## Background
A data-centre operator has people walk its rack aisles day and night to read lamps, displays and temperatures. It wants a self-driving inspection robot on wheels, with a camera mast that lifts. The operator will run the robots itself and pay for their repairs.

The maker is a sheet-metal and machining shop that also thermoforms. It has no budget for steel moulds, and two fitters do all the assembly.

## Goals
- 200 robots a year, at a works cost under 12,000 euros each.
- From the middle of a 1,200 mm aisle, take pictures and temperatures of the racks on both sides, from the floor to 2,200 mm. Displays between 1,200 and 2,100 mm must be seen from their own height.
- Patrol for 8 hours at up to 0.5 m/s, on 25.6 V and a mean of 135 W. Recharge unattended at a dock within 4 hours.
- Raise the mast fully within 10 seconds, with 2 kg of extra sensors on it.
- Let one technician change the battery and reach the electronics while the robot stands. A dead robot can be pushed away, and a dead mast lowered, by hand.

## Constraints
- At most 550 mm wide and 600 mm long, with a mass under 70 kg.
- Pass 2,000 mm doors with the mast down, and 2,700 mm cable trays with it up. Turn on the spot in a 900 mm aisle.
- Cross 10 mm sills and 5 degree ramps.
- An emergency stop withstands a short blow of 300 N. With the wheels chocked and the mast down, the robot stands against lasting forward pushes of 118 N on an emergency stop and 77 N at 1,500 mm.
- Stand on a 10 degree tilt in any direction, mast up and loaded.
- Feel a touch anywhere round its base, and stop before it presses on.
- Indoor use, IP20. Large body covers in flame class V-0.

---

## What the aisle asks for
A mast camera's lens stands about 510 mm from the rack. Three cameras a side, at 1,130, 1,360 and 1,590 mm, rise by 600 mm and so reach every height from 1,130 to 2,190 mm. A fixed camera at 1,590 mm would see a 2,100 mm display from 45 degrees below. The mast starts inside the body, so a camera at 475 mm and a thermal one at 425 mm look out of each body side at the rack's foot.

Eight hours at 135 W take 1,080 Wh. A 25.6 V, 50 Ah pack holds 1,280 Wh, so 84% is used.

The mass estimate is 58 kg, but adding up the pieces gives nearer 63. I size with 63 kg, or 618 N.

## Main choices

| Choice | Option | At the brief's limits | Result |
|---|---|---|---|
| Drive | Two driven wheels in the middle, four castors | Turning circle about 720 mm | Chosen |
| | Driven wheels 110 mm from the rear edge, castors ahead | About 1,040 mm, wider than the aisle | Out |
| Lift | Ball screw 16 x 10 with a brake | 60 turns by hand | Chosen |
| | Toothed belt | If it breaks, 9.4 kg falls 600 mm: 55 J | Out |
| | Plain screw, 4 mm lead | 150 turns, and a nut that wears | Out |
| Covers | Thermoformed ABS | Simple forms, trimmed by router | Chosen |
| | Injection moulded | Steel moulds, one for a shell 774 mm tall | Out on cost |
| Battery | Low, between the wheels | 10.5 kg centred 104 mm up | Chosen |
| | In the body, 200 mm higher | Centre of mass rises 33 mm | Out |

## Standing up to a push
The castors sit 255 mm ahead of and behind the wheel axis. With 12 mm of trail they swing out to about 293 mm, just inside the safety edges at 294. Trailing inward, they leave an arm of 250 mm to the centre of mass. The wheel springs help to tilt the base and cost about 23 mm of it, so the righting moment is 618 × 0.227 = 140 N m, or 129 at 58 kg. The push at 1,500 mm asks for 77 × 1.5 = 115.5.

A base 30 mm smaller on every side would be 3 kg lighter and leave 589 × 0.197 = 116 N m, with almost no margin. At 55 kg it would leave 106, and fall.

Ballast is no way out. Ten kilograms over the castors would raise the force at a sill, with the payload, from 207 to 272 N, and the tyres grip with 246.

## Keeping the driven wheels down
Each hub motor hangs in a milled carrier that slides on two 12 mm guides. Two springs of 2 N/mm, squeezed 35 mm, press it down with 140 N. With the wheels' own weight, the pair carries 352 N.

- **Sill:** a 50 mm castor needs 1.33 times its load to mount 10 mm. The front pair needs 266 / 2 × 1.33 = 177 N, and the rear pair about 207 with the payload; at a friction of 0.7 the tyres give 352 × 0.7 = 246 N. With springs 6 mm shorter they would give 213, and the rear pair would ask for nearly 240.
- **Ramp:** at the foot of a 5 degree ramp the middle wheels must drop 255 × tan 5° / 2 = 11.2 mm. They have 13 mm down and 12 up.
- **Brakes:** 4.5 N m at 85 mm radius gives 53 N a wheel. From 0.5 m/s the robot stops in about 74 mm, plus the delay.

## Torque and force

| Axis | Needs | Has |
|---|---|---|
| Each wheel | 2.3 N m on the ramp; at the sill 7.5, and about 8.8 for the rear castors with the payload | 5 N m rated, 12 peak, direct drive |
| Guide bushes | About 210 N at a bush's end: 90 from the wheel's 176 N standing 39 mm to the side, with about 190 at right angles from 104 N of drive at the sill, 118 mm below | 657 N |
| Lift | 9.4 kg, or 92 N | 480 N rated; driver set to trip at 200 |
| Lift brake | 92 N | 1 N m × 1.5 × 2π / 0.01 m = 942 N |
| Upper carriage, mast down | 77 × 1,212 / 118 = 0.8 kN | 11.4 kN |

Gears of 32 and 48 teeth put the motor beside the screw. At 75 mm/s it turns at 675 rpm.

## A blow on the emergency stop
The two stop buttons sit on turned housings at the back, 930 mm up. Behind the shell, two 10 mm aluminium bridges reach round the mast to the rear posts and lie under each housing's upper and lower edge. Each takes 150 N, of which 110 N goes to the nearer post. With a lever of 12 mm, from the post's middle to the bridge's leg, the 5 mm foot sees about 32 MPa.

## What the pieces are made of

| Family | Material | Process | What it asks of the shape |
|---|---|---|---|
| Body, base, hood and mast covers | ABS V0, 3 mm; mast 2.5 | Thermoformed, routed | Draft, round corners, openings cut afterwards |
| Bottom plate | Steel S235, 5 mm | Laser, bored, powder coated | Flat; its weight lies low |
| Deck, floor and top plates, bumper hoop | Aluminium 5052, 5 mm | Laser; the plates also tapped | Flat, threads straight through |
| Camera bracket, mast ribs, camera mounts | Aluminium 5052, 2 mm | Laser and bend | One thickness, inside radius 2 mm |
| Frame posts, column, mast spines | Aluminium 6063 profile | Sawn, drilled | Slots take the fixings |
| Carriers, gear case, nut block | Aluminium 6061 | Milled, anodised | Two or three set-ups |
| Gears | Steel C45 | Turned, hobbed | Hub on one side |
| Guides | Hardened shaft | Ends turned | Sold to size |
| Light bands, front panel | Acrylic | Laser | Flat |
| Contact backing, air duct, sensor holders | PA12 | Powder printed | No tool |

Hub motors, castors, ball screw, rail, battery, drivers, computer, cameras, scanner and safety edges are bought.

## Leads that must move
Motor and brake leads leave through the hollow axles and have free length for the suspension. Two 5 mm cables reach the mast through a drag chain of 55 mm bend radius, 11 cable diameters. The screen's cables lie in loops, so the hood can slide up the mast. The rear shell's leads are clipped clear of the mast and unplug behind its service lid.

## Building and repairing it
The base is built upward from the bottom plate: posts, guides, skirt, castors, hoop, tray, carriers, deck. The lift, frame and mast are a second unit, lowered on and held by four long screws. The gear case and the screw's top bearing float in their holes until the nut has aligned the screw with the rail. Covers, power board and battery go on last, so they come off first.

The battery slides out to the rear after two screws and four plugs. Each half of the base cover slides off after four screws, the rear one once the battery door is off and the cover's leads are unplugged behind the service lid. A button frees the wheel brakes while it is held, also with the robot switched off. A 5 mm hexagon key, put in through the hood, winds the mast down.

## Check against the brief
- **Cost:** not costed. Thermoformed covers, laser-cut plate, sawn profile and bought hub motors serve it; prices and fitters' hours must be added up before release.
- **Rack view:** to be tested. The low thermal picture reaches the floor with about 13 mm to spare, lost once the robot is 13 mm off the middle, so that camera must sit lower.
- **Displays seen level:** met, 1,130 to 2,190 mm.
- **Speed:** met, 340 degrees/s × 85 mm = 0.50 m/s.
- **Eight hours at 135 W:** to be tested; 84% of the pack by calculation. The robot switches off at 10%, so a pack aged below 94% falls short: a larger one, or an early change, must be settled.
- **Charging:** to be tested; 50 Ah at 20 A is 2.5 hours, about 3 with the tail.
- **Mast:** met, 8 seconds, with 2 kg.
- **Service:** met for the battery and the power board. The computer needs the hood slid up and the front shell off. The wheel driver's screws face down, 64 mm over the floor; reaching them with the robot standing is to be tested. The skirt comes off only after the castors.
- **Dead robot and mast:** met, with 60 turns of the key against at most 1.5 N m, and the button for the brakes. With an empty battery, the brakes need a hand charger on the contacts.
- **Size:** met, 540 x 588 mm; 1,802 mm high lowered, 2,402 raised.
- **Turning:** met, about 720 mm.
- **Mass:** met, 58 to 63 kg.
- **Sill:** to be tested, square on. With the payload the rear castors ask for about 207 N, and the tyres give 246. A slick floor, with a friction under about 207 / 352 = 0.6, needs a run-up, which 0.1 m/s in reverse doesn't give; the grip of the operator's floors must be measured.
- **Ramp:** met, 11.2 mm of 13 at the foot and of 12 at the top.
- **300 N blow:** to be tested. The robot rocks, and would fall under 300 N held on; how long the blow may last is to be worked out.
- **Lasting forward pushes:** to be tested. By calculation it stands about 93 N at 1,500 mm, or 86 at 58 kg, against the 77 asked; the 118 N at 930 mm ask for 110 N m of 129. At 1,500 mm it stands only about 88 N backward and 75 N sideways; the 550 mm limit leaves little for a wider base, so the operator has yet to be asked about such pushes.
- **10 degree tilt:** missed fore and aft; sideways to be tested. Sideways a castor lifts at about 10 degrees, and the robot should fall at about 18. Fore and aft the brakes' 106 N fall short of the 111 N with which 65 kg pull down the slope. Wheel brakes of 6 N m are needed, which hold 2 × 6 / 0.085 = 141 N, kept open at a lower voltage so that the mean stays at 135 W; whether the hub has room for them is to be checked.
- **Touch:** missed at full speed, and at any speed for a low foot. Edges all round feel it, but those at front and rear give only 10 mm, and the side ones 2.5, so turns must stay at 0.2 rad/s. A foot less than 88 mm high slips beneath them unfelt, so they must reach lower. Scanner and sonars must first slow the robot to 0.1 m/s. Ahead, a safety-rated scanner has to do this, and reversing must stay at 0.1 m/s. Even a small one is about 80 mm tall, with 53 mm between deck and body, so it must be sunk into the deck's front; its room over the wheel driver, its price, and a field low enough to see a foot, are to be worked out. The model below still lacks this scanner, the lower edges and thermal cameras, the stronger wheel brakes and the IP20 guards, and can't be released without them.
- **IP20:** missed as drawn: a 12.5 mm ball gets into the base behind the scanner, through a gap 37 mm high, and from below, through openings 22 mm wide beside the axle clamps. Guards are needed at both, and then a test.
- **V-0:** not shown for the large covers: the sheet is V-0, but its certificate must also cover the corners that forming thins. The acrylic trim is not V-0.

design.py (build123d, millimetres) builds the pieces and their assembly, and ends with product, the parts list, where each made piece names the folder of its shop programs. Its other words: bodies: what moves as one, the first standing still; joins: how the copies of a body hold; joints: a tree, each at 0 in the pose drawn; stops: copies that meet at the end of a range; couples: gears, screws, belts and cables; rolls: how it runs on the floor; springs: their two ends; cables: drawn only; order: each copy with the way it comes from, and how far; show: about six seconds of the product at work; along: threaded on before the wire is fixed; yearly: how many are made in a year; spec: the ratings, loads, sizes and flows of such a product; drives: what moves each axis; tools: tool points with their payload; unit: two parts of one bought reducer or screw. Part 1 of 5:

FILE: design.py
"""Data-centre inspection robot: two hub motors, four castors and a camera mast that lifts. It faces -y."""
import functools
import math

from build123d import *


# ---------------------------------------------------------------- covers
WALL = 3  # thermoformed ABS
DRAFT = 3
SEAM_GAP = 0.5

BASE_W, BASE_L, BASE_R = 526, 554, 50  # the base cover at its rim
BASE_BEVEL = (57, 52)
BASE_DRAFT, BASE_EDGE_R = 4, 9
RIM_Z, SCOOP_Z, SHOULDER_Z = 117, 183, 208
RAMP_Z, RAMP_SLOPE = 178, 26  # the shoulders' ramps, from the front edge
SCOOP_W, SCOOP_Y, SCOOP_SLOPE, SCOOP_EDGE_R = 320, -142, 48, 5  # the scanner's slot
FACET_AT, FACET_NORMAL = (245, 50, SHOULDER_Z), (0.66, 0.28, 0.69)  # the rear corners fall away
BAND_T, BAND_OUT, BAND_IN = 5, 3, 11  # light band, out from and in from the rim
SKIRT_Z, SKIRT_KNEE_Z, SKIRT_OUT, SKIRT_TUCK = 67, 84, 3, 8
BAND_TOP = RIM_Z - 0.1  # the glue line
SKIRT_TOP_Z = RIM_Z - BAND_T - SEAM_GAP
SKIRT_WINDOW, SKIRT_SEAT = [(166, 257), (176, 267), (198, 267), (243, 231)], (10, 0.3)  # a quarter of the window, with its bay for a castor's collar
BUMPER_H, BUMPER_Z = 16, 96
BUMPER_T, BUMPER_WRAP = 15, 48  # its depth, and how far it runs along each bevel
SIDE_BUMPER_T, BUMPER_GAP, BUMPER_HOLE, BUMPER_LEAD_Z = 5, 4, 4, 92  # safety edges run all round, thin ones along the sides
HOOP_Z, HOOP_OUT, HOOP_IN, HOOP_SPACER, HOOP_BOLT_L = 95, -1.5, -21, (10, 5.3), 30  # backs the skirt behind the safety edges; from the rim
COVER_WAY_W, COVER_WAY_YS = 296, (-118, 143)  # open under the body, so that the cover's halves slide off past posts and leads
COVER_BLOCK_YS, COVER_BLOCK_T, COVER_SCREW_Z, COVER_TAP = (-160, -42, -14), 10, 132, 7
COVER_WASHER = (9, 4, 1)  # soft, to take up the formed wall's scatter; it clings to its screw
COVER_BLOCK_FOOT, COVER_BLOCK_NECK, COVER_BLOCK_HEAD, COVER_BLOCK_BOLT_XS = (19, 10), 7, 22, (5.5, 14)  # the band passes its neck
SONAR_X, SONAR_Z, SONAR_PITCH, SONAR_D, SONAR_BOX = 122, 156, 21, 15, (42, 20, 12)
REAR_SONAR_X, REAR_SONAR_Z = 129, 162
LAMP_X, LAMP_D, LAMP_L = 153, 6, 14
DROP_X, DROP_Z, DROP_D = 150, 134, 8
DROP_TILT, HOLDER_S, HOLDER_L = 35, 13, 13  # the drop sensors see the floor 225 before the castors reach it; a stop from full speed takes 125
CONTACT_X, CONTACT_Z, CONTACT_SCREW_X, TERMINAL_D, TERMINAL_L, TERMINAL_TAP = 50, 187, 28, 9, 9, 9
CONTACT_L, CONTACT_H, CONTACT_T, CONTACT_R, CONTACT_BEVEL, CONTACT_TAP, BACKING_T = 80, 12, 8, 4, 1.5, 5, 5
DOCK_EYE_X = 104  # two eyes steer it on to the dock's beacon
SWITCH_AT, BUTTON_D, BUTTON_DEEP = (-75, 200), 19, 22
DOORWAY_W, DOORWAY_Z, DOOR_Y, DOOR_T, DOOR_LAP = 208, 167, 274, 3, 5  # the battery slides out to the rear
STRIP_T, GLUE_LINE = 2, 0.05

BODY_Z, TOP_Z = 220, 1065
BODY_W, BODY_R, BODY_TAPER = 356, 35, 1.6  # across the seam at the foot; degrees a side
FRONT_Y, FRONT_LEAN = -185, 1.8
SEAM_Y, REAR_Y = -28, 156
CHIN_Y, CHIN_Z = -165, 857  # the hood's lower edge climbs from here at 45 degrees
SEAM_Z = CHIN_Z + SEAM_Y - CHIN_Y
NOTCH_W, NOTCH_R, NOTCH_Z, SHELL_EDGE_R = 288, 35, 868, 6
PILL_W, PILL_H, PILL_Z, PILL_T, REBATE = 118, 408, 598, 2, 1.5
LENS_Z, LENS_HOLE, LENS_RING_D, LENS_RING_H = 743, 44, 60, 5
DEPTH_Z, DEPTH_W, DEPTH_H, DEPTH_T, DEPTH_SCREWS = 627, 90, 24, 25, 45
HOOD_W, HOOD_EDGE_R, BROW_R, LIP_H, SCREEN_LEAN = 313, 9, 30, 22, 32
SCREEN_UP = 106  # from the lip to the screen's middle
GLASS, GLASS_R, GLASS_T = (274, 164), 12, 1.8
LCD, LCD_T, VESA = (262, 152), 13, 75  # 11.6 inch panel, VESA 75
LID, LID_WAY, LID_PITCH = (254, 174, 2), (232, 142), (236, 158)  # behind the power board and its fuses
GRIP_Z, GRIP_PITCH, GRIP_W, GRIP_H, GRIP_FOOT, GRIP_TAP = 425, 120, 22, 40, 8, 12  # so low that the braked robot drags before it tips
FAN_X, FAN_Z, FAN_S, FAN_T, FAN_PITCH = 50, 485, 80, 15, 71.5
SPEAKER_Z, SPEAKER_S, SPEAKER_T, SPEAKER_PITCH = 600, 52, 20, 42
STOP_X, STOP_Z, STOP_HOLE, POD_D, POD_H, POD_SCREW_R, POD_PILOT = 62, 930, 46, 68, 25, 28.5, (2.8, 12)
BRIDGE_T, BRIDGE_FOOT, BRIDGE_LEG, BRIDGE_WEB, START_X, START_Z = 10, 5, (108, 120), 21, 31, 872
BRIDGE_ZS = tuple(STOP_Z + s * (POD_D - BRIDGE_T) / 2 for s in (-1, 1))
STOP_TRAVEL, STOP_DEEP = 5, 47  # 22 mm stop button
VENT_W, VENT_PITCH, INTAKE_Z = 5, 10, 810
AIR_Y, AIR_Z, AIR_HOLE, AIR_PITCH, DUCT, DUCT_WALL, SEAL_T, SEAL_FITTED = -78, 680, 6, 15, (34, 100), 4, 4, 2.8
LOW_CAMERA_X, LOW_CAMERA_Y, LOW_THERMAL_Z, LOW_CAMERA_Z, LOW_MOUNT_H, LOW_SCREW_PITCH = 132, 45, 425, 475, 92, 60  # for the lowest 900 of a rack
LOW_MOUNT_Z = (LOW_THERMAL_Z + LOW_CAMERA_Z) / 2
CLIP, CLIP_WALL, CLIP_X, CLIP_Y, CLIP_ZS = (22, 14, 8), 1.5, 80, 110, (445, 560, 690, 820)

MAST_W, MAST_TOP_Z, MAST_ARCH, MAST_CORNER_R, MAST_R, MAST_WALL = 193, 1802, 26, 22, 12, 2.5
MAST_FRONT_Y, MAST_SEAM_Y, MAST_REAR_Y, MAST_FOOT_Z = 35, 105, 125, 450
WIPER_T, WIPER_GRIP = 4, 0.4
PUSH_Z = 1500  # where the stability test pushes on the mast
EYE_X, EYE_Z, EYE_D, EYE_HOLE, EYE_DEEP = 60, 1718, 24, 20, 26
TOP_EYE_Y, TOP_EYE_D, TOP_EYE_L = 75, 8, 16  # looks up before the mast rises
CAMERA_Y, CAMERA_ZS, THERMAL_Z = 68, (1130, 1360, 1590), 1180
CAMERA_S, CAMERA_PITCH, CAMERA_L = 38, 30, 30  # 38 mm board cameras with M12 lenses
MOUNT_X, MOUNT_H, WING_Y, PILOT = 60, 40, 52, 2.3
BEZEL_D, BEZEL_HOLE, BEZEL_RISE, WINDOW_D, WINDOW_T = 30, 25, 1.5, 20, 1.5
LIGHT_Y, LIGHT_ZS, LIGHT_L, LIGHT_W, LIGHT_T = 92, (1270, 1485), 140, 10, 6
RIB_T, RIB_H, RIB_ZS, SHELF_W, SHELF_DROP, RIB_LIP = 2, 24, (490, 790, 1080, 1398, 1670), 148, 17, 18
RIB_SCREW_X, RIB_SCREW_DROP, RIB_WINDOW, SUNK_HOLE, SUNK_D = 62, 28, (132, 19, 101.5), 3.2, 5.6

# ---------------------------------------------------------------- chassis
PLATE_T = 5
PLATE_Z, DECK_Z, FLOOR_Z = 70, 170, 228  # undersides
PLATE_TOP, DECK_TOP, FLOOR_TOP = PLATE_Z + PLATE_T, DECK_Z + PLATE_T, FLOOR_Z + PLATE_T
WHEEL_D, WHEEL_W, TRACK, TRAVEL, DROOP = 170, 45, 430, 12, 13  # the droop keeps the tyres down at the foot of a 5.8 degree ramp
AXLE_Z, AXLE_D, AXLE_FLATS, AXLE_BORE, AXLE_END = WHEEL_D / 2, 16, 14, 10, 54
RIM_D, MAGNET_D, STATOR_D, STACK_L, STATOR_SLOTS, POLES, HUB_BEARING_AT = 138, 126, 118, 20, 27, 30, 11
CASTOR_X, CASTOR_D, CASTOR_W = 188, 50, 20
CASTOR_Y, CASTOR_TRAIL = 255, 12  # against tipping, the wheels stand as far out as they can swing within the safety edges
STEM_D, STEM_PITCH, STEM_L, STEM_HOLE, STEM_COLLAR = 10, 1.5, 20, 10.5, (17, 4)  # a castor's stem; its hexagon collar reaches through the skirt
STEM_NUT, STEM_NUT_FLANGE = (15, 10), (21.8, 1.5)  # DIN 6923 M10
GUIDE_X, GUIDE_Y, GUIDE_D, GUIDE_SINK, GUIDE_BEVEL = 176, 55, 12, 2.5, 0.3  # each end stands on its whole face in a bored seat
GUIDE_WASHER = (17, 6.4, 3)  # DIN 7349
BUSH_D, BUSH_L, BUSH_SPAN, BUSH_GROOVE, BUSH_CLIP_T, WASHER_T = 21, 57, 46, (20, 1.3), 1.2, 2  # linear ball bush LM12LUU
BUSH_Z = PLATE_TOP + WASHER_T + DROOP
CARRIER_T, CARRIER_L, CARRIER_H, BUFFER_WAY = 28, 140, 43.2, 24  # it lies between the circlips of its bushes
CARRIER_LOW, CARRIER_HIGH = (BUSH_Z - AXLE_Z + (BUSH_L + s * CARRIER_H) / 2 for s in (-1, 1))  # heights over the axle
CLAMP_L, CLAMP_T, CLAMP_GAP, CLAMP_SCREW_Y, CLAMP_TAP = 56, 8, 0.5, 14, 16
AXLE_WAY = (72, CLAMP_L + 8, 6)  # in the plate: axle clamp and motor cables dip into it at full droop
SPRING_D, SPRING_WIRE, SPRING_COILS, SPRING_FREE = 19, 1.8, 10.5, 91  # 2 N/mm, 70 N as fitted: the tyres carry over half the weight, to push the castors over a sill
SPRING_Y, SPRING_Z, SPRING_POCKET = 29, 114, 20
BUFFER_D, BUFFER_H = 20, 30
BUFFER_SEAT = DECK_Z - BUFFER_H - TRAVEL - AXLE_Z
POST_X, POST_Y, POST_D, POST_TAP, SPIGOT_D, SPIGOT_L = 138, 108, 16, 16, 10, 4
BATTERY, BATTERY_Y, BATTERY_PLAY, BATTERY_PLUG, GAUGE_PLUG = (200, 270, 120), 40, 1, (76, 90), (56, 100)
BATTERY_FRONT, BATTERY_REAR = BATTERY_Y - BATTERY[1] / 2, BATTERY_Y + BATTERY[1] / 2
TRAY_Z, TRAY_T, TRAY_W, TRAY_YS, TRAY_LIP, TRAY_LIP_L, PAD_T = 40, 2, 246, (-88, 252, 265), 22, 176, 2  # its front, and the ends of flanges and floor
TRAY_SCREW_X, TRAY_SCREW_YS = 114, (-72, 72, 235)
TRAY_BREAK = 0.3  # the tray's open cut edges are broken by so much
BATTERY_Z = TRAY_Z + TRAY_T + PAD_T
STRAP_Z, STRAP_W, STRAP_T, STRAP_L, STRAP_SCREW_X = 56, 18, 2, 252, 116
CUSHION, CUSHION_FITTED = (160, 16, 3), 2  # foam, squeezed by a third
DRIVER_Y, DRIVER_WAY, DRIVER_PLATE, DRIVER_PITCH = -176, (156, 100), (184, 100, 4), (170, 70)
SCANNER_Y, SCANNER_D, SCANNER_H, SCANNER_PITCH = -172, 60, 42, 32
REAR_WAYS, DECK_WAYS, FRONT_WAY, WAY_D = [(-80, 125), (80, 125)], [(-50, -118), (50, -118)], (-75, -85), 36  # cable holes
EARTH_AT, DECK_REAR = (140, 80), 182
LEAD_IN, TAP_RUNOUT = 0.5, 2  # chamfer; pitches drilled beyond a thread

# ---------------------------------------------------------------- frame and lift
CELL, SLOT_W, SLOT_LIP, SLOT_DEEP, CORE_D, END_TAP = 20, 5.2, 1.8, 6.3, 4.2, 18  # 20-series profile, slot 5
HEAD_Z = 1045  # underside of the top plate
HEAD_TOP = HEAD_Z + PLATE_T
FRAME_X, FRAME_YS = 132, (SEAM_Y, 84)
DOWEL_D, DOWEL_L, DOWEL_DEEP, FLOAT_HOLE, FLOAT_WASHER = 5, 16, 13, 7, (15, 5.3, 1)  # the ball screw's two bearings float in their holes until they are aligned
DOWEL_SEAT, DOWEL_SLOT_L = DOWEL_D + 0.02, 7  # the column's dowels slip into a hole and a slot of each plate
PIN_D, PIN_L, PIN_PROUD, PIN_DEEP, RIB_PIN_DROP, RIB_SLOT = 3, 16, 3, 15, 8, (5, 3.2)  # spring pins set the height of what is clamped in a slot
BOARD, BOARD_Z, BOARD_T, BOARD_RISE, BOARD_XS, BOARD_YS = (224, 130), 320, 1.6, 8, (-106, 0, 106), (-59, 12, 59)
BACK_Y, BACK_TOP, BACK_ARCH, BACK_SCREW_ZS = FRAME_YS[1] + CELL / 2, 406, (208, 20), (262, 380)  # the board panel
PANEL_Y, PANEL_T, PANEL_W, PANEL_ZS, PANEL_SCREW_ZS = SEAM_Y - CELL / 2, 4, 280, (300, 940), (315, 588, 925)
PANEL_WINDOWS = [(0, 505, 170, 100), (0, 690, 96, 150), (68, 375, 96, 100)]  # middle and size; the last reaches the ball nut with grease
COLUMN_Y, LID_RISE = PANEL_Y + CELL, REAR_Y - WALL - BACK_Y - PANEL_T
RAIL_Y, RAIL_Z, RAIL_L, RAIL_PITCH, RAIL_S, RAIL_SINK = COLUMN_Y + CELL, 647, 790, 60, 15, 5.3  # size 15 rail
CARRIAGE_H, CARRIAGE_PITCH, CARRIAGE_ZS = 28, 26, (288, 406)
LIFT, OVERRUN = 600, 2
SLIDER_Y, SLIDER_T = RAIL_Y + CARRIAGE_H, 12
SLIDER_XS, SLIDER_ZS = (-84, 52), (FLOOR_TOP + BUFFER_H + OVERRUN, 436)
SPINE_X, SPINE_Y, SPINE_TOP_Z, SPINE_SCREW_ZS = 36, SLIDER_Y + SLIDER_T + CELL, 1685, (280, 348, 416)
SPINE_BACK = SPINE_Y + CELL
SCREW_X, SCREW_Y, SCREW_D, LEAD = 76, -16, 16, 10
JOURNAL_D, JOURNAL_L, JOURNAL_THREAD, DRIVE_D, DRIVE_L, TIP_D, TIP_L = 12, 36, 14, 10, 15, 10, 11
WIND_KEY, WIND_DEEP, WIND_HOLE = 5, 6, 12  # a hexagon key through the hood winds a dead mast down against its brake
HOLE_PLUG = (15.5, 1.5, 9.5)  # its head, and its depth
FOOT_BEARING, TOP_BEARING, HUB_BEARING = (JOURNAL_D, 28, 8), (TIP_D, 26, 8), (17, 35, 10)  # 7001, 6000 and 6003
SPACER_D, SPACER_BORE, SPACER_L, LOCK_NUT_H = 16.5, JOURNAL_D + 0.1, 6, 6  # two thin nuts lock each other
NUT_D, NUT_L, NUT_FLANGE, NUT_PCD, NUT_ANGLES = 28, 57, 10, 38, (0, 45, 135, 180, 225, 315)
BLOCK_W, BLOCK_H, BLOCK_NOSE, BLOCK_PITCH, BLOCK_TAP, NUT_TAP = 48, 35, 20, (28, 19), 15, 12
BLOCK_Z = HEAD_Z - BUFFER_H - LIFT - OVERRUN - BLOCK_H
MODULE, PINION_TEETH, WHEEL_TEETH, BACKLASH = 1.5, 32, 48, 0.1  # the case is packed with grease, and shut by a gasket and two plugs
GEAR_W, HUB_D, HUB_L, SHAFT_FLAT, SET_SCREW_L = 9, 22, 7, 0.5, 6
CENTRES, PINION_TURN = MODULE * (PINION_TEETH + WHEEL_TEETH) / 2, 180 / PINION_TEETH
CASE_W, CASE_H, CASE_ROOM, CASE_END, BOSS_D, BOSS_H, CAP_T, CAP_PCD = 89, 23, 19, 32.5, 48, 53, 3, 38
CASE_SCREWS, CASE_TAP, CASE_M4_TAP = [(x, y) for x in (-36, 36) for y in (36, -82)], 13, 11
GASKET_T, PLUG_D, PLUG_L = 0.5, 5, 5
CASE_Z = FLOOR_TOP + GASKET_T
SHOULDER_SEAT_Z = CASE_Z + BOSS_H
GEAR_Z = SHOULDER_SEAT_Z - JOURNAL_L - GEAR_W - HUB_L
HOUSING, HOUSING_PITCH, TOP_FLOAT = (58, 36, 10), 42, 1.5
THREAD_L = HEAD_Z - TOP_FLOAT - TOP_BEARING[2] - SHOULDER_SEAT_Z
MOTOR_S, MOTOR_PITCH, MOTOR_PILOT, MOTOR_SHAFT, MOTOR_SHAFT_L = 56.4, 47.14, 38.1, 8, 21  # NEMA 23
MOTOR_FLANGE, MOTOR_L, BRAKE_L, ENCODER_L = 5, 56, 36, 20
CHAIN_W, CHAIN_INSIDE, CHAIN_H, CHAIN_R, CHAIN_LINK, CHAIN_LUG, CHAIN_END = 18, 13, 15, 55, 20, 3, 32  # its cables roll at 11 diameters
CHAIN_X, CHAIN_FOOT = -111, 1  # it hangs between the left posts and the mast, on a foot that keeps its links off the panel
CHAIN_FIXED_Y = PANEL_Y + CHAIN_FOOT + CHAIN_H / 2
CHAIN_MOVING_Y = CHAIN_FIXED_Y + 2 * CHAIN_R
CHAIN_BEND_Z, CHAIN_MOVING_Z, CHAIN_FIXED_Z, CHAIN_SCREW_DROPS = 337, 385, 755, (8, 24)
FLAG_T, FLAG_H, FLAG_SCREW_X, FLAG_PITCH, CLINCH_HOLE = 2, 46, -66, 28, 5.4
FLAG_X, FLAG_Y, FLAG_Z, FLAG_LEG_X = -51, -24, CHAIN_MOVING_Z - FLAG_H / 2, -88
LIMIT_ZS = (FLAG_Z - FLAG_H / 2 + 10, FLAG_Z + FLAG_H / 2 + LIFT - 10)  # set in their slot to switch 10 before each end
SHELL_BLOCK_ZS, SHELL_BLOCK_T, SHELL_BLOCK_FOOT, SHELL_SCREW_Y, SHELL_TAP = (280, 610, 930), 10, 5, 14, 8
BRACKET_W, BRACKET_FOOT, BRACKET_T, BRACKET_Y, BRACKET_ZS = 112, 24, 2, -147, (605, 778)
FRONT_CAMERA_PITCH, PLUG_HOLE, PANEL_WAY, PANEL_WAY_D = 34, 18, (-108, 785), 24
UNIT_FLANGE, LIMIT_BOX, LIMIT_TAB = 2, (17, 28, 17), 19  # the flag passes the limit switches at 2

ISO_SCREWS = {3: (0.5, 5.5, 5.7, 1.65, 2.5, 2), 4: (0.7, 7, 7.6, 2.2, 3, 2.5), 5: (0.8, 8.5, 9.5, 2.75, 4, 3), 6: (1, 10, 10.5, 3.3, 5, 4), 8: (1.25, 13, 14, 4.4, 6, 5)}  # pitch, cap head, button head and its height, keys
CLEAR = {3: 3.4, 4: 4.5, 5: 5.5, 6: 6.6}
STANDOFFS = {3: (5.5, 6), 4: (7, 8)}  # across flats, stud
UP, DOWN, AHEAD, BACK, LEFT, RIGHT = (0, 0, 1), (0, 0, -1), (0, -1, 0), (0, 1, 0), (-1, 0, 0), (1, 0, 0)
SIDES = (-1, 1)
ABOVE = (Align.CENTER, Align.CENTER, Align.MIN)
BELOW = (Align.CENTER, Align.CENTER, Align.MAX)


# ---------------------------------------------------------------- faces and places
def tan(degrees):
    return math.tan(math.radians(degrees))


def facing(point, normal):
    """A plane whose x lies level, so that its y points up the face."""
    level = Vector(UP).cross(Vector(normal))
    return Plane(point, level if level.length > 1e-9 else (1, 0, 0), normal)


def aim(point, normal):
    return Location(facing(point, normal))


def on(plane, x=None, y=None, z=None):
    """The place on a face where two of the three coordinates are given."""
    point, normal = [x, y, z], tuple(plane.z_dir)
    k = point.index(None)
    point[k] = 0
    point[k] = (plane.origin - Vector(point)).dot(plane.z_dir) / normal[k]
    return aim(point, normal)


def four(x, y):
    return [(i * x, j * y) for j in SIDES for i in SIDES]


def polar(radius, angles):
    return [(radius * math.cos(math.radians(a)), radius * math.sin(math.radians(a))) for a in angles]


def body_side(side, half):
    return facing((side * BODY_W / 2, SEAM_Y, BODY_Z), (side, half * tan(DRAFT), tan(BODY_TAPER)))


def hood_side(side, half):
    return facing((side * HOOD_W / 2, SEAM_Y, SEAM_Z), (side, half * tan(DRAFT), tan(DRAFT)))


def mast_side(side):
    return facing((side * MAST_W / 2, MAST_SEAM_Y - SEAM_GAP / 2, 0), (side, -tan(DRAFT), 0))


def base_end(half):
    return facing((0, half * BASE_L / 2, RIM_Z), (0, half, tan(BASE_DRAFT)))


def base_side(side):
    return facing((side * BASE_W / 2, 0, RIM_Z), (side, 0, tan(BASE_DRAFT)))


def base_seam(half):
    """Faces away from the front (-1) or rear (1) half of the base cover."""
    return facing((0, SEAM_Y + half * SEAM_GAP / 2, 0), (0, -half, 0))


def on_bevel(side, half, along):
    """A point of the rim's plan at the bumpers' height, so far along a bevel from the front or rear face."""
    x, y, _ = Vector(BASE_W / 2 - BASE_BEVEL[0], BASE_L / 2) + Vector(BASE_BEVEL[0], -BASE_BEVEL[1]).normalized() * along
    return Vector(side * x, half * y, BUMPER_Z)


def on_skirt(point, outward):
    """The place where a bumper's lead passes the skirt, beside a point of the rim's plan."""
    way = Vector(outward).normalized()
    out = SKIRT_OUT - (SKIRT_TOP_Z - BUMPER_LEAD_Z) * tan(DRAFT)
    return aim(Vector(point.X, point.Y, BUMPER_LEAD_Z) + way * out, way + Vector(DOWN) * tan(DRAFT))


BODY_FRONT = facing((0, FRONT_Y, BODY_Z), (0, -1, tan(FRONT_LEAN)))
BODY_REAR = facing((0, REAR_Y, 0), BACK)
SHOULDER = facing((0, CHIN_Y, CHIN_Z - SEAM_GAP), (0, -1, 1))
LIP = facing((0, CHIN_Y - 1, CHIN_Z + LIP_H), (0, -1, tan(SCREEN_LEAN)))
SCREEN = Plane(LIP.from_local_coords((0, SCREEN_UP)), LIP.x_dir, LIP.z_dir)
PANEL = facing((0, PANEL_Y - PANEL_T, 0), AHEAD)
BEVEL_L = math.hypot(*BASE_BEVEL)

# Bought boxes on a flange: place, body, screw holes, sockets on the lid, cooling fins
UNITS = {
    "Wheel driver": (Pos(0, DRIVER_Y, PLATE_Z), (132, 96, 31), four(71, 35), [(-50, 30), (50, 30), (-28, 14), (-8, 14)], 0),
    "Inertial unit": (Pos(0, 0, DECK_TOP), (36, 40, 8), [(-23, 0), (23, 0)], [(0, 0)], 0),
    "Converter": (Pos(-10, -118, FLOOR_TOP), (70, 70, 30), [(0, -40), (0, 40)], [(-24, 0), (-8, -20), (8, -20), (24, -20), (-8, 20)], 0),
    "Lift driver": (on(PANEL, x=-82, z=365), (72, 100, 34), four(20, 55), [(-20, -35), (0, -35), (20, -35), (20, -10), (20, 10), (20, 30), (-20, -10), (-20, 20)], 0),
    "Computer": (on(PANEL, x=0, z=505), (196, 130, 58), four(104, 45), [(-80, -52), (-30, -52), (-85, 52), (-30, 52), (-10, 52), (10, 52), (30, 52), (66, 52), (-64, -52), (-48, -52), (80, -52), (64, -52)], 12),
    "Network switch": (on(PANEL, x=-112, z=662), (48, 100, 56), [(0, -56), (0, 56)], [(-12, -36), (12, -36), (-12, -12), (12, 20), (-12, 36)], 0),
    "Air sampler": (on(PANEL, x=110, z=AIR_Z), (52, 120, 66), [(0, -66), (0, 66)], [(0, -44)], 0),
    "Router": (on(PANEL, x=-55, z=845), (100, 64, 28), [(0, -38), (0, 38)], [(-35, -15)], 0),
    "Voice module": (on(PANEL, x=72, z=845), (70, 56, 22), [(0, -34), (0, 34)], [(-6, -12), (20, 12)], 0),
    "Camera hub": (aim((0, SPINE_BACK, 970), BACK), (100, 70, 28), [(-SPINE_X, -42), (SPINE_X, 42)], [], 0),
}
SOCKET_H, HUB_SOCKET_Z = 4, 19
# The power board's connectors, from its middle, seen from behind
SOCKETS = {"battery": (-84, -50), "wheels": (84, -50), "charger": (-95, -1), "converter": (-39, -17), "lift": (58, -14),
           "rear right": (-102, 24), "gauge": (-89, 24), "bumper": (-77.5, 24), "lamps": (-67, 24), "right brake": (-56.5, 24),
           "rear left": (103, 24), "front": (89, 24), "inertial": (75, 24), "wheel bus": (62, 24), "left brake": (50, 24), "band": (97, 41), "switch": (83, 41), "body bus": (47, 41),
           "stops": (-91, 54), "start": (-77, 54), "release": (-65, 54), "fans": (-54, 54), "speaker": (-43, 54), "voice": (-32, 54)}
PEG_X, PEG_Y = 8, -3.2  # the pegs of the charger's Mega-Fit socket

POSTS, GUIDES, CASTORS = four(POST_X, POST_Y), four(GUIDE_X, GUIDE_Y), four(CASTOR_X, CASTOR_Y)
SPRINGS = four(GUIDE_X, SPRING_Y)
SKIRT_HOLES = four(130, 263) + four(249.5, 110)
DRIVER_PLATE_HOLES = four(DRIVER_PITCH[0] / 2, DRIVER_PITCH[1] / 2)
DRIVER_SCREWS = [(x, DRIVER_Y + y) for x, y in DRIVER_PLATE_HOLES]
TRAY_HOLES = [(s * TRAY_SCREW_X, y) for y in TRAY_SCREW_YS for s in SIDES]
STRAP_HOLES = [(s * STRAP_SCREW_X, STRAP_Z) for s in SIDES]
BOARD_HOLES = [(x, y) for y in BOARD_YS for x in BOARD_XS]
BACK_HOLES = [(s * FRAME_X, z) for z in BACK_SCREW_ZS for s in SIDES]
SCANNER_HOLES = [(x, SCANNER_Y + y) for x, y in four(SCANNER_PITCH / 2, SCANNER_PITCH / 2)]
HOOP_HOLES = four(114, 263) + four(249, 140) + [(0, -263)]
BUMPER_LEADS = [on_skirt(on_bevel(1, 1, BEVEL_L) + Vector(AHEAD) * 30, RIGHT), on_skirt(on_bevel(1, 1, BUMPER_WRAP - 10), BASE_BEVEL[::-1])]
COVER_BLOCK_X, COVER_BLOCK_Z = BASE_W / 2 + HOOP_IN, HOOP_Z + PLATE_T
COVER_BLOCK_HOLES = [(s * (COVER_BLOCK_X + x), y) for s in SIDES for y in COVER_BLOCK_YS for x in COVER_BLOCK_BOLT_XS]
COVER_HOLES = [(s * 112, 172) for s in SIDES]
COVER_SCREWS = [on(base_side(s), y=y, z=COVER_SCREW_Z) for s in SIDES for y in COVER_BLOCK_YS] + [Pos(x, y, SHOULDER_Z) for x, y in COVER_HOLES]
LID_HOLES = four(LID_PITCH[0] / 2, LID_PITCH[1] / 2)
HOOD_HOLES = [(s * 118, y) for y in (0, 100) for s in SIDES]
FRAME_POSTS = [(s * FRAME_X, y) for y in FRAME_YS for s in SIDES]
COLUMN_CORES, DOWEL_CORES = four(CELL, CELL / 2), [(0, s * CELL / 2) for s in SIDES]
DOWELS = [(x, COLUMN_Y + y) for x, y in DOWEL_CORES]
FRAME_ENDS = FRAME_POSTS + [(x, COLUMN_Y + y) for x, y in COLUMN_CORES]
RAIL_HOLES = [k * RAIL_PITCH for k in range(-6, 7)]
MOTOR_HOLES = [(x, y - CENTRES) for x, y in four(MOTOR_PITCH / 2, MOTOR_PITCH / 2)]
CAP_HOLES, NUT_HOLES = polar(CAP_PCD / 2, (45, 135, 225, 315)), polar(NUT_PCD / 2, NUT_ANGLES)
BLOCK_HOLES = [(x, BLOCK_H / 2 + z) for x, z in four(BLOCK_PITCH[0] / 2, BLOCK_PITCH[1] / 2)]
WIND_WAY = Pos(SCREW_X, SCREW_Y, TOP_Z)
TOP_BUFFER = (SCREW_X, SLIDER_Y - BUFFER_D / 2 - 2)
CARRIAGE_HOLES = [(x, z + k) for z in CARRIAGE_ZS for x, k in four(CARRIAGE_PITCH / 2, CARRIAGE_PITCH / 2)]
SPINE_HOLES = [(s * SPINE_X, z) for s in SIDES for z in SPINE_SCREW_ZS]
FLAG_HOLES = [(FLAG_SCREW_X, FLAG_Z + s * FLAG_PITCH / 2) for s in SIDES]
CHAIN_HOLES = [(CHAIN_X, CHAIN_FIXED_Z - drop) for drop in CHAIN_SCREW_DROPS]
PANEL_HOLES = [(x, z) for x in (-FRAME_X, 0, FRAME_X) for z in PANEL_SCREW_ZS]
BRACKET_HOLES = [(s * (BRACKET_W / 2 + 14), z) for s in SIDES for z in (BRACKET_ZS[0] + 15, BRACKET_ZS[1] - 15)]
DEPTH_HOLES = [(s * DEPTH_SCREWS / 2, DEPTH_Z) for s in SIDES]
FRONT_CAMERA_HOLES = [(x, LENS_Z + z) for x, z in four(FRONT_CAMERA_PITCH / 2, FRONT_CAMERA_PITCH / 2)]
CAMERA_HOLES = [(0, s * CAMERA_PITCH / 2) for s in SIDES]
SONARS = [on(base_end(-1), x=s * SONAR_X, z=SONAR_Z) for s in SIDES] + [on(base_end(1), x=s * REAR_SONAR_X, z=REAR_SONAR_Z) for s in SIDES]
LAMPS = [on(base_end(-1), x=s * LAMP_X, z=SONAR_Z) for s in SIDES]
DROP_SEATS = [on(base_end(half), x=s * DROP_X, z=DROP_Z) for s, half in four(1, 1)]
DROP_AIM = Rot(DROP_TILT + BASE_DRAFT, 0, 0)
DROPS = [seat * DROP_AIM for seat in DROP_SEATS]
CHARGER, MAIN_SWITCH = on(base_end(1), x=0, z=CONTACT_Z), Pos(*SWITCH_AT, SHOULDER_Z)
DOCK_EYES = [on(base_end(1), x=s * DOCK_EYE_X, z=CONTACT_Z) for s in SIDES]
TERMINALS = [(s * CONTACT_X, 0) for s in SIDES]
CONTACT_HOLES = [(x + s * CONTACT_SCREW_X, y) for x, y in TERMINALS for s in SIDES]
PILL, LENS, DEPTH, NOTCH = (on(BODY_FRONT, x=0, z=z) for z in (PILL_Z, LENS_Z, DEPTH_Z, NOTCH_Z))
AIR_HOLES = [on(body_side(1, -1), y=AIR_Y + i * AIR_PITCH / 2, z=AIR_Z + j * (10 + k * AIR_PITCH)) for i, j in four(1, 1) for k in range(3)]
AIR_PORTS = aim((UNITS["Air sampler"][0].position.X + UNITS["Air sampler"][1][0] / 2, AIR_Y, AIR_Z), RIGHT)
AIR_MOUTH = on(body_side(1, -1).offset(-WALL - SEAL_FITTED), y=AIR_Y, z=AIR_Z)
FANS, STOPS = ([on(BODY_REAR, x=s * x, z=z) for s in SIDES] for x, z in ((FAN_X, FAN_Z), (STOP_X, STOP_Z)))
SPEAKER, SERVICE, GRIP = (on(BODY_REAR, x=0, z=z) for z in (SPEAKER_Z, BOARD_Z, GRIP_Z))
START, RELEASE = (on(BODY_REAR, x=s * START_X, z=START_Z) for s in SIDES)
GRIP_HOLES = [(s * GRIP_PITCH / 2, 0) for s in SIDES]
LOW_WINDOWS = [on(body_side(s, 1), y=LOW_CAMERA_Y, z=z) for z in (LOW_CAMERA_Z, LOW_THERMAL_Z) for s in SIDES]
BRIDGE_SCREWS = [on(BODY_REAR, x=0, z=z) for z in BRIDGE_ZS]
WINDOWS = [on(mast_side(s), y=CAMERA_Y, z=z) for z in (*CAMERA_ZS, THERMAL_Z) for s in SIDES]
LIGHTS = [on(mast_side(s), y=LIGHT_Y, z=z) for z in LIGHT_ZS for s in SIDES]
EYES = [aim((s * EYE_X, MAST_FRONT_Y, EYE_Z), AHEAD) for s in SIDES]
TOP_EYE = on(facing((0, MAST_SEAM_Y - SEAM_GAP / 2, MAST_TOP_Z), (0, -tan(DRAFT), 1)), x=0, y=TOP_EYE_Y)
# Heights of the spring pins: across the frame posts, along y through them, and in the spines
BLOCK_PIN_ZS, LOW_PIN_Z = [z - (SHELL_BLOCK_T + PIN_D) / 2 for z in SHELL_BLOCK_ZS], LOW_MOUNT_Z - (LOW_MOUNT_H + PIN_D) / 2
BRIDGE_PIN_ZS, PANEL_PIN_Z = [z - (BRIDGE_T + PIN_D) / 2 for z in (GRIP_Z, *BRIDGE_ZS)], PANEL_ZS[0] - PIN_D / 2
SPINE_PIN_ZS = [z - RIB_PIN_DROP for z in RIB_ZS] + [z - (MOUNT_H + PIN_D) / 2 for z in (*CAMERA_ZS, THERMAL_Z)]
MAST_SIDE_SCREWS = [on(mast_side(s), y=CAMERA_Y, z=z) for s in SIDES for z in RIB_ZS]
MAST_REAR_SCREWS = [aim((s * RIB_SCREW_X, MAST_REAR_Y, z - RIB_SCREW_DROP), BACK) for s in SIDES for z in RIB_ZS]


def shell_screws(half):
    return [on(body_side(s, half), y=SEAM_Y + half * SHELL_SCREW_Y, z=z) for s in SIDES for z in SHELL_BLOCK_ZS]


def unit_holes(*names):
    return [UNITS[n][0] * Pos(x, y) for n in names for x, y in UNITS[n][2]]


def level(places):
    return [(p.position.X, p.position.Y) for p in places]


PANEL_UNITS = ("Lift driver", "Computer", "Network switch", "Air sampler", "Router", "Voice module")
# Tapped holes of the plates, by thread
BOTTOM_TAPS = {5: TRAY_HOLES + HOOP_HOLES + [EARTH_AT], 4: SKIRT_HOLES + DRIVER_SCREWS}
DRIVER_TAPS = {4: UNITS["Wheel driver"][2]}
DECK_TAPS = {8: SPRINGS, 6: [(s * GUIDE_X, 0) for s in SIDES], 4: COVER_HOLES + level(unit_holes("Inertial unit"))}
FLOOR_TAPS = {6: [(s * SPINE_X, SPINE_Y) for s in SIDES], 4: level(unit_holes("Converter"))}
HEAD_TAPS = {6: [TOP_BUFFER], 4: HOOD_HOLES}
BACK_TAPS = {4: [(x, BOARD_Z + y) for x, y in LID_HOLES], 3: [(x, BOARD_Z + y) for x, y in BOARD_HOLES]}
PANEL_TAPS = {4: [(p.position.X, p.position.Z) for p in unit_holes(*PANEL_UNITS)] + BRACKET_HOLES + CHAIN_HOLES}


# ---------------------------------------------------------------- features used by many pieces
def shave(plane, inset=0):
    split(bisect_by=plane.offset(-inset), keep=Keep.BOTTOM)


def bore(places, d, depth, proud=0):
    """Flat-bottomed holes that go in along -z of each place."""
    with Locations(*places):
        with Locations((0, 0, proud)):
            Cylinder(d / 2, depth + proud, align=BELOW, mode=Mode.SUBTRACT)


def blind(places, size, depth):
    """Tapped holes, with the tap drill's run-out and point beyond the thread."""
    pitch = ISO_SCREWS[size][0]
    core, end = (size - pitch) / 2, depth + TAP_RUNOUT * pitch
    with BuildSketch(Plane.XZ, mode=Mode.PRIVATE) as section:
        Polygon((0, 0), (0, -end - core / tan(59)), (core, -end), (core, -depth), (size / 2, -depth), (size / 2, 0), align=None)
    cutter = Solid.revolve(section.sketch.face(), 360, Axis.Z)
    with Locations(*places):
        add(cutter, mode=Mode.SUBTRACT)


def lead_in(places, d):
    with Locations(*places):
        Cone(d / 2 - LEAD_IN, d / 2 + LEAD_IN, 2 * LEAD_IN, align=BELOW, mode=Mode.SUBTRACT)


def circles(points, d):
    with Locations(*points):
        Circle(d / 2, mode=Mode.SUBTRACT)


def taps(by_size):
    for size, points in by_size.items():
        circles(points, size)


def symmetric(right, radius, grow=0):
    """A rounded polygon from the corners of its right half, listed from front to back."""
    with BuildSketch(mode=Mode.PRIVATE) as plan:
        Polygon(*right, *[(-x, y) for x, y in reversed(right)], align=None)
        if grow:
            offset(amount=grow, kind=Kind.INTERSECTION)
        fillet(plan.vertices(), radius + grow)
    return plan.sketch


def turned(*points):
    """The half section of a round piece, as (radius, height)."""
    with BuildSketch(Plane.XZ, mode=Mode.PRIVATE) as section:
        Polygon(*points, align=None)
    return section.sketch


def bent(plane, points, t):
    """The section of bent sheet along its middle line; the inside radius is one thickness."""
    with BuildSketch(plane, mode=Mode.PRIVATE) as section:
        with BuildLine():
            FilletPolyline(*points, radius=1.5 * t)
        trace(line_width=t)
    return section.sketch


def creases(part, foot):
    """The sharp outside edges of a form, except those round its open foot."""
    rim, faces, found = foot.edges(), part.faces(), []
    for edge in part.edges():
        pair = [f for f in faces if any(edge.is_same(e) for e in f.edges())]
        if len(pair) == 2 and not any(edge.is_same(e) for e in rim) and pair[0].normal_at(edge @ 0.5).get_angle(pair[1].normal_at(edge @ 0.5)) > 1:
            found.append(edge)
    return found


# ---------------------------------------------------------------- base covers
def base_plan(grow=0):
    x, y = BASE_W / 2, BASE_L / 2
    return symmetric([(x - BASE_BEVEL[0], -y), (x, BASE_BEVEL[1] - y), (x, y - BASE_BEVEL[1]), (x - BASE_BEVEL[0], y)], BASE_R, grow)

def base_form(inset, foot_z):
    """The base cover as a solid, less inset all over."""
    with BuildPart() as form:
        grow = (RIM_Z - foot_z) * tan(BASE_DRAFT) - inset / math.cos(math.radians(BASE_DRAFT))
        extrude(Pos(0, 0, foot_z) * base_plan(grow), SHOULDER_Z - inset - foot_z, dir=UP, taper=BASE_DRAFT)
        shave(facing((0, (RAMP_Z - RIM_Z) * tan(BASE_DRAFT) - BASE_L / 2, RAMP_Z), (0, -tan(RAMP_SLOPE), 1)), inset)
        for s in SIDES:
            shave(facing((s * FACET_AT[0], *FACET_AT[1:]), (s * FACET_NORMAL[0], *FACET_NORMAL[1:])), inset)
        fillet(creases(form.part, form.faces().sort_by(Axis.Z)[0]), BASE_EDGE_R - inset)
        wider = inset * tan(SCOOP_SLOPE / 2)
        with BuildSketch(Plane.XY.offset(SCOOP_Z - inset)) as floor:
            with Locations((0, SCOOP_Y + wider)):
                Rectangle(SCOOP_W + 2 * wider, BASE_L / 2, align=(Align.CENTER, Align.MAX))
            fillet(floor.vertices(), 20 + wider)
        depth = SHOULDER_Z - SCOOP_Z + 5
        with BuildSketch(Plane.XY.offset(SCOOP_Z - inset + depth)):
            offset(floor.sketch_local, depth / tan(SCOOP_SLOPE))
        loft(ruled=True, mode=Mode.SUBTRACT)
        fillet([e for e in creases(form.part, form.faces().sort_by(Axis.Z)[0]) if e.center().Z > SCOOP_Z - inset + 0.5], SCOOP_EDGE_R - inset)
    return form.part


BASE_HOLES = {
    SONAR_D + 0.5: [p * Pos(s * SONAR_PITCH / 2, 0) for p in SONARS for s in SIDES],
    LAMP_D + 0.3: LAMPS,
    TOP_EYE_D + 0.3: DOCK_EYES,
    CLEAR[4]: COVER_SCREWS,
    CLEAR[3]: [CHARGER * Pos(x, y) for x, y in CONTACT_HOLES],
    TERMINAL_D + 0.5: [CHARGER * Pos(x, y) for x, y in TERMINALS],
    BUTTON_D + 0.5: [MAIN_SWITCH],
}


def doorway():
    """The plan of the battery's way out through cover, band and skirt."""
    with BuildSketch(mode=Mode.PRIVATE) as outline:
        with Locations((0, DOOR_Y - 4)):
            RectangleRounded(DOORWAY_W, 44, 5)
    return outline.sketch


def cover_way():
    with BuildSketch(mode=Mode.PRIVATE) as outline:
        with Locations((0, sum(COVER_WAY_YS) / 2)):
            RectangleRounded(COVER_WAY_W, COVER_WAY_YS[1] - COVER_WAY_YS[0], 10)
    return outline.sketch


def scanner_slot():
    with BuildSketch(mode=Mode.PRIVATE) as outline:
        SlotCenterPoint((0, (SCANNER_Y + COVER_WAY_YS[0]) / 2), (0, SCANNER_Y), SCANNER_D + 4)
    return outline.sketch


def in_half(half, places):
    return [p for p in places if (p.position.Y - SEAM_Y) * half > 0]


def base_cover(half):
    """The front (-1) half slides off forward and the rear (1) one backward, under the body as it stands."""
    with BuildPart() as cover:
        add(base_form(0, RIM_Z))
        add(base_form(WALL, RIM_Z - 5), mode=Mode.SUBTRACT)
        shave(base_seam(half))  # in line with the shells' seam
        extrude(cover_way(), SHOULDER_Z, dir=UP, mode=Mode.SUBTRACT)
        if half < 0:
            extrude(scanner_slot(), SHOULDER_Z, dir=UP, mode=Mode.SUBTRACT)
        else:
            extrude(doorway(), DOORWAY_Z, dir=UP, mode=Mode.SUBTRACT)
        bore(in_half(half, DROPS), DROP_D + 0.5, 14, 6)
        for d, places in BASE_HOLES.items():
            if in_half(half, places):
                bore(in_half(half, places), d, 5, 1)
    return cover.part


def make_base_front_cover():
    return base_cover(-1)


def make_base_rear_cover():
    return base_cover(1)


def skirt_form(inset, top_z):
    def grow(z):
        wall = SKIRT_OUT - (SKIRT_TOP_Z - max(z, SKIRT_KNEE_Z)) * tan(DRAFT)
        return wall - max(SKIRT_KNEE_Z - z, 0) * tan(SKIRT_TUCK) - inset / math.cos(math.radians(SKIRT_TUCK if z < SKIRT_KNEE_Z else DRAFT))

    with BuildPart() as form:
        loft([Pos(0, 0, z) * base_plan(grow(z)) for z in (SKIRT_Z + inset, SKIRT_KNEE_Z, top_z)], ruled=True)
        fillet(form.faces().sort_by(Axis.Z)[0].edges(), 7 - inset)
    return form.part


def skirt_window():
    return symmetric([(x, -y) for x, y in SKIRT_WINDOW] + SKIRT_WINDOW[::-1], 8)


def make_skirt():
    with BuildPart() as skirt:
        add(skirt_form(0, SKIRT_TOP_Z))
        add(skirt_form(WALL, SKIRT_TOP_Z + 5), mode=Mode.SUBTRACT)
        extrude(Pos(0, 0, SKIRT_Z) * skirt_window(), 5, both=True, mode=Mode.SUBTRACT)
        extrude(doorway(), DOORWAY_Z, dir=UP, mode=Mode.SUBTRACT)
        for d, depth in ((CLEAR[4], 5), SKIRT_SEAT):
            bore([aim((x, y, SKIRT_Z), DOWN) for x, y in SKIRT_HOLES], d, depth, 1)
        bore(BUMPER_LEADS, BUMPER_HOLE, 5, 1)
    return skirt.part


def round_the_rim(outside, inside):
    with BuildSketch(mode=Mode.PRIVATE) as plan:
        add(base_plan(outside))
        add(base_plan(inside), mode=Mode.SUBTRACT)
        add(doorway(), mode=Mode.SUBTRACT)
    return plan.sketch


def band(half, outside, inside):
    """The front (-1) length, or the right one of the two at the rear (1); on the left that is turned over."""
    with BuildPart() as length:
        extrude(round_the_rim(outside, inside), BAND_T, dir=UP)
        shave(base_seam(half))
        if half > 0:
            shave(facing((0, 0, 0), LEFT))
    return length.part


def make_front_light_band():
    return band(-1, BAND_OUT, -BAND_IN)


def make_rear_light_band():
    return band(1, BAND_OUT, -BAND_IN)


def make_bumper_hoop():
    """Stands on spacers close behind the skirt, and leads a blow on the safety edges into the bottom plate."""
    with BuildPart() as hoop:
        with BuildSketch():
            add(round_the_rim(HOOP_OUT, HOOP_IN))
            circles(HOOP_HOLES, CLEAR[5])
            circles(COVER_BLOCK_HOLES, CLEAR[4])
        extrude(amount=PLATE_T)
    return hoop.part


COVER_BLOCK_TAP = aim((COVER_BLOCK_X, 0, COVER_BLOCK_Z), AHEAD).inverse() * on(base_side(1), y=0, z=COVER_SCREW_Z) * Pos(0, 0, -WALL)
COVER_BLOCK_BOLTS = [aim((x, 0, 0), AHEAD) for x in COVER_BLOCK_BOLT_XS]


def cover_block_outline():
    """Its y is the height over the hoop; the base cover's side bears on its head."""
    (foot_w, foot_h), neck = COVER_BLOCK_FOOT, COVER_BLOCK_NECK
    chin, crown = (tuple(COVER_BLOCK_TAP.position + Vector(-tan(BASE_DRAFT), 1) * s * COVER_BLOCK_HEAD / 2)[:2] for s in SIDES)
    with BuildSketch(mode=Mode.PRIVATE) as outline:
        Polygon((0, 0), (foot_w, 0), (foot_w, foot_h), (neck, foot_h), (neck, chin[1]), chin, crown, (0, crown[1]), align=None)
        fillet([v for v in outline.vertices() if v.Y > 0], 1.5)
    return outline.sketch


def make_cover_block():
    with BuildPart() as block:
        extrude(cover_block_outline(), COVER_BLOCK_T / 2, both=True)
        blind([COVER_BLOCK_TAP, *COVER_BLOCK_BOLTS], 4, COVER_TAP)
    return block.part


def make_drop_holder():
    """A wedge on the inside of the base cover; it aims a drop sensor at the floor."""
    with BuildPart() as holder:
        with Locations(DROP_AIM * Pos(0, 0, -HOLDER_L)):
            Box(HOLDER_S, HOLDER_S, 2 * HOLDER_L, align=ABOVE)
            Cylinder(DROP_D / 2 + 0.15, 2 * HOLDER_L, align=ABOVE, mode=Mode.SUBTRACT)
        shave(Plane.XY, WALL + GLUE_LINE)
    return holder.part


def make_contact():
    with BuildPart() as contact:
        with BuildSketch():
            RectangleRounded(CONTACT_L, CONTACT_H, CONTACT_R)
        extrude(amount=CONTACT_T)
        chamfer(contact.faces().sort_by(Axis.Z)[-1].edges(), CONTACT_BEVEL)
        Cylinder(TERMINAL_D / 2, TERMINAL_L, align=BELOW)  # the lead's ring terminal is screwed on to this
        blind([aim((0, 0, -TERMINAL_L), DOWN)], 4, TERMINAL_TAP)
        blind([aim((s * CONTACT_SCREW_X, 0, 0), DOWN) for s in SIDES], 3, CONTACT_TAP)
    return contact.part


def make_contact_backing():
    """Spreads the dock's push, and keeps the two poles apart with a rib."""
    with BuildPart() as backing:
        with BuildSketch():
            RectangleRounded(2 * CONTACT_X + CONTACT_L, CONTACT_H + 8, 4)
            circles(CONTACT_HOLES, CLEAR[3])
            circles(TERMINALS, TERMINAL_D + 0.5)
        extrude(amount=-BACKING_T)
        with Locations((0, 0, -BACKING_T)):
            Box(2, CONTACT_H + 8, 4, align=BELOW)
    return backing.part


# ---------------------------------------------------------------- chassis
def guide_seats(z, way):
    seats = [aim((x, y, z), way) for x, y in GUIDES]
    bore(seats, GUIDE_D, GUIDE_SINK)  # H7
    lead_in(seats, GUIDE_D)


def make_bottom_plate():
    slot_x, slot_w = TRACK / 2, WHEEL_W + 7
    with BuildPart() as plate:
        with BuildSketch() as plan:
            add(base_plan(-7))
            with Locations((0, BATTERY_FRONT - 3)):
                RectangleRounded(DOORWAY_W, BASE_L, 3, align=(Align.CENTER, Align.MIN), mode=Mode.SUBTRACT)  # open to the rear; the tray ties its two sides
            with Locations((0, DRIVER_Y)):
                RectangleRounded(*DRIVER_WAY, 4, mode=Mode.SUBTRACT)  # the wheel driver, and a key for the scanner's screws
            for s in SIDES:
                with Locations((s * slot_x, 0)):
                    RectangleRounded(slot_w, WHEEL_D + 8, 6, mode=Mode.SUBTRACT)
                with Locations((s * GUIDE_X, 0)):
                    RectangleRounded(*AXLE_WAY, mode=Mode.SUBTRACT)
            circles(POSTS + GUIDES, CLEAR[6])
            circles(CASTORS, STEM_HOLE)
            taps(BOTTOM_TAPS)
        extrude(amount=PLATE_T)
        guide_seats(PLATE_T, UP)
    return plate.part


DECK_SPIGOTS = [Pos(x, y, PLATE_T) for x, y in POSTS]


def make_deck():
    half = GUIDE_X + 14
    with BuildPart() as deck:
        with BuildSketch():
            add(symmetric([(half - 40, -212), (half, -172), (half, DECK_REAR - 38), (half - 38, DECK_REAR)], 6))
            circles(POSTS, SPIGOT_D)
            circles(GUIDES, CLEAR[6])
            circles(SCANNER_HOLES, CLEAR[3])
            circles(DECK_WAYS, WAY_D)
            taps(DECK_TAPS)
        extrude(amount=PLATE_T)
        lead_in(DECK_SPIGOTS, SPIGOT_D)
        guide_seats(0, DOWN)
    return deck.part


def chassis_post_outline():
    r, length = POST_D / 2, DECK_Z - PLATE_TOP
    return [(r - LEAD_IN, 0), (r, LEAD_IN), (r, length - LEAD_IN), (r - LEAD_IN, length)]


def deck_post_outline():
    spigot, r, length = (SPIGOT_D - 0.06) / 2, POST_D / 2, FLOOR_Z - DECK_TOP
    return [(spigot - LEAD_IN, -SPIGOT_L), (spigot, LEAD_IN - SPIGOT_L), (spigot, 0), (r - LEAD_IN, 0), (r, LEAD_IN), (r, length - LEAD_IN), (r - LEAD_IN, length)]


def guide_outline():
    r, length = GUIDE_D / 2, DECK_Z - PLATE_TOP + 2 * GUIDE_SINK  # h6, as the shaft is sold
    return [(r - GUIDE_BEVEL, 0), (r, GUIDE_BEVEL), (r, length - GUIDE_BEVEL), (r - GUIDE_BEVEL, length)]


def rod(outline, tapped_ends):
    with BuildPart() as piece:
        revolve(turned((0, outline[0][1]), *outline, (0, outline[-1][1])), Axis.Z)
        ends = [aim((0, 0, outline[-1][1]), UP), aim((0, 0, outline[0][1]), DOWN)]
        blind(ends[:tapped_ends], 6, POST_TAP)
    return piece.part


def make_chassis_post():
    return rod(chassis_post_outline(), 2)


def make_deck_post():
    """A sleeve: one steel screw runs through floor plate, sleeve and deck into the chassis post."""
    with BuildPart() as post:
        add(rod(deck_post_outline(), 0))
        bore([Pos(0, 0, FLOOR_Z - DECK_TOP)], CLEAR[6], FLOOR_Z - DECK_Z)
    return post.part


def make_guide():
    return rod(guide_outline(), 2)


def make_wheel_carrier():
    foot = CLAMP_GAP - AXLE_FLATS / 2
    with BuildPart() as carrier:
        with BuildSketch(Plane.XY.offset(CARRIER_LOW)):
            RectangleRounded(CARRIER_T, CARRIER_L, 3)
        extrude(amount=CARRIER_HIGH - CARRIER_LOW)
        with Locations((0, 0, foot)):
            Box(CARRIER_T, CLAMP_L, CARRIER_LOW - foot, align=ABOVE)
        Box(CARRIER_T, AXLE_D + 0.1, AXLE_FLATS, mode=Mode.SUBTRACT)  # seat of the axle's flats
        seats = [aim((0, s * GUIDE_Y, z), way) for s in SIDES for z, way in ((CARRIER_HIGH, UP), (CARRIER_LOW, DOWN))]
        bore(seats[::2], BUSH_D, CARRIER_HIGH)  # H7
        lead_in(seats, BUSH_D)
        bore([Pos(0, s * SPRING_Y, CARRIER_HIGH) for s in SIDES], SPRING_POCKET, AXLE_Z + CARRIER_HIGH - SPRING_Z)
        with Locations((0, 0, BUFFER_SEAT)):
            Box(CARRIER_T, BUFFER_WAY, CARRIER_H, align=ABOVE, mode=Mode.SUBTRACT)
        blind([aim((0, s * CLAMP_SCREW_Y, foot), DOWN) for s in SIDES], 6, CLAMP_TAP)
    return carrier.part


def make_axle_clamp():
    with BuildPart() as clamp:
        with BuildSketch():
            RectangleRounded(CARRIER_T, CLAMP_L, 3)
            circles([(0, s * CLAMP_SCREW_Y) for s in SIDES], CLEAR[6])
        extrude(amount=CLAMP_T)
    return clamp.part


def ring(outside, inside, height):
    with BuildPart() as piece:
        with BuildSketch():
            Circle(outside / 2)
            Circle(inside / 2, mode=Mode.SUBTRACT)
        extrude(amount=height)
    return piece.part


def make_spring():
    return ring(SPRING_D, SPRING_D - 2 * SPRING_WIRE, DECK_Z - SPRING_Z)


def make_stop_washer():
    return ring(BUSH_D + 1, GUIDE_D + 0.2, WASHER_T)


def both_halves(*right):
    """The middle line of a symmetric section, from its right half listed from the tip in."""
    return [(-u, v) for u, v in right] + list(right[::-1])


LUG_Y = DOOR_Y - STRAP_T - TRAY_T / 2


def tray_sections():
    """The middle lines of the hat, of the lip that stops the battery, and of the right lug for the strap."""
    t, rise, x = TRAY_T, PLATE_Z - TRAY_Z, BATTERY[0] / 2 + BATTERY_PLAY + TRAY_T / 2
    hat = both_halves((TRAY_W / 2, rise - t / 2), (x, rise - t / 2), (x, t / 2))
    return hat, [(BATTERY_FRONT - t / 2, TRAY_LIP), (BATTERY_FRONT - t / 2, t / 2), (0, t / 2)], [(x, TRAY_YS[1]), (x, LUG_Y), (STRAP_L / 2, LUG_Y)]


def make_battery_tray():
    """A channel under the bottom plate; the battery slides into it from the rear."""
    hat, lip, lug = tray_sections()
    front, flange_end, rear = TRAY_YS
    height = STRAP_Z - TRAY_Z
    with BuildPart() as tray:
        extrude(bent(Plane.XZ.offset(-front), hat, TRAY_T), rear - front, dir=BACK)
        with Locations((0, flange_end, height + STRAP_W / 2)):
            Box(TRAY_W, rear - flange_end, STRAP_W, align=(Align.CENTER, Align.MIN, Align.MIN), mode=Mode.SUBTRACT)  # passes under the skirt
        extrude(bent(Plane.YZ, lip, TRAY_T), TRAY_LIP_L / 2, both=True)
        for s in SIDES:
            extrude(bent(Plane.XY.offset(height), [(s * x, y) for x, y in lug], TRAY_T), STRAP_W / 2, both=True)
        bore([Pos(x, y, PLATE_Z - TRAY_Z) for x, y in TRAY_HOLES], CLEAR[5], TRAY_T)
        bore([aim((x, LUG_Y + TRAY_T / 2, height), BACK) for x, _ in STRAP_HOLES], CLINCH_HOLE, TRAY_T)
    return tray.part


def make_battery_pad():
    """The battery slides on it."""
    with BuildPart() as pad:
        with BuildSketch():
            RectangleRounded(BATTERY[0] - 14, TRAY_YS[2] - TRAY_YS[0], 8, align=(Align.CENTER, Align.MIN))
        extrude(amount=PAD_T)
    return pad.part


def make_battery_cushion():
    with BuildPart() as cushion:
        with BuildSketch():
            RectangleRounded(*CUSHION[:2], 5)
        extrude(amount=CUSHION[2])
    return cushion.part


def make_driver_plate():
    """Carries the wheel driver, and comes out downward with it."""
    with BuildPart() as plate:
        with BuildSketch():
            RectangleRounded(*DRIVER_PLATE[:2], 6)
            circles(DRIVER_PLATE_HOLES, CLEAR[4])
            taps(DRIVER_TAPS)
        extrude(amount=-DRIVER_PLATE[2])
    return plate.part


def strap_section():
    x, foot = BATTERY[0] / 2 - 3, DOOR_Y - STRAP_T / 2
    return both_halves((STRAP_L / 2, foot), (x, foot), (x, BATTERY_REAR + CUSHION_FITTED + STRAP_T / 2))
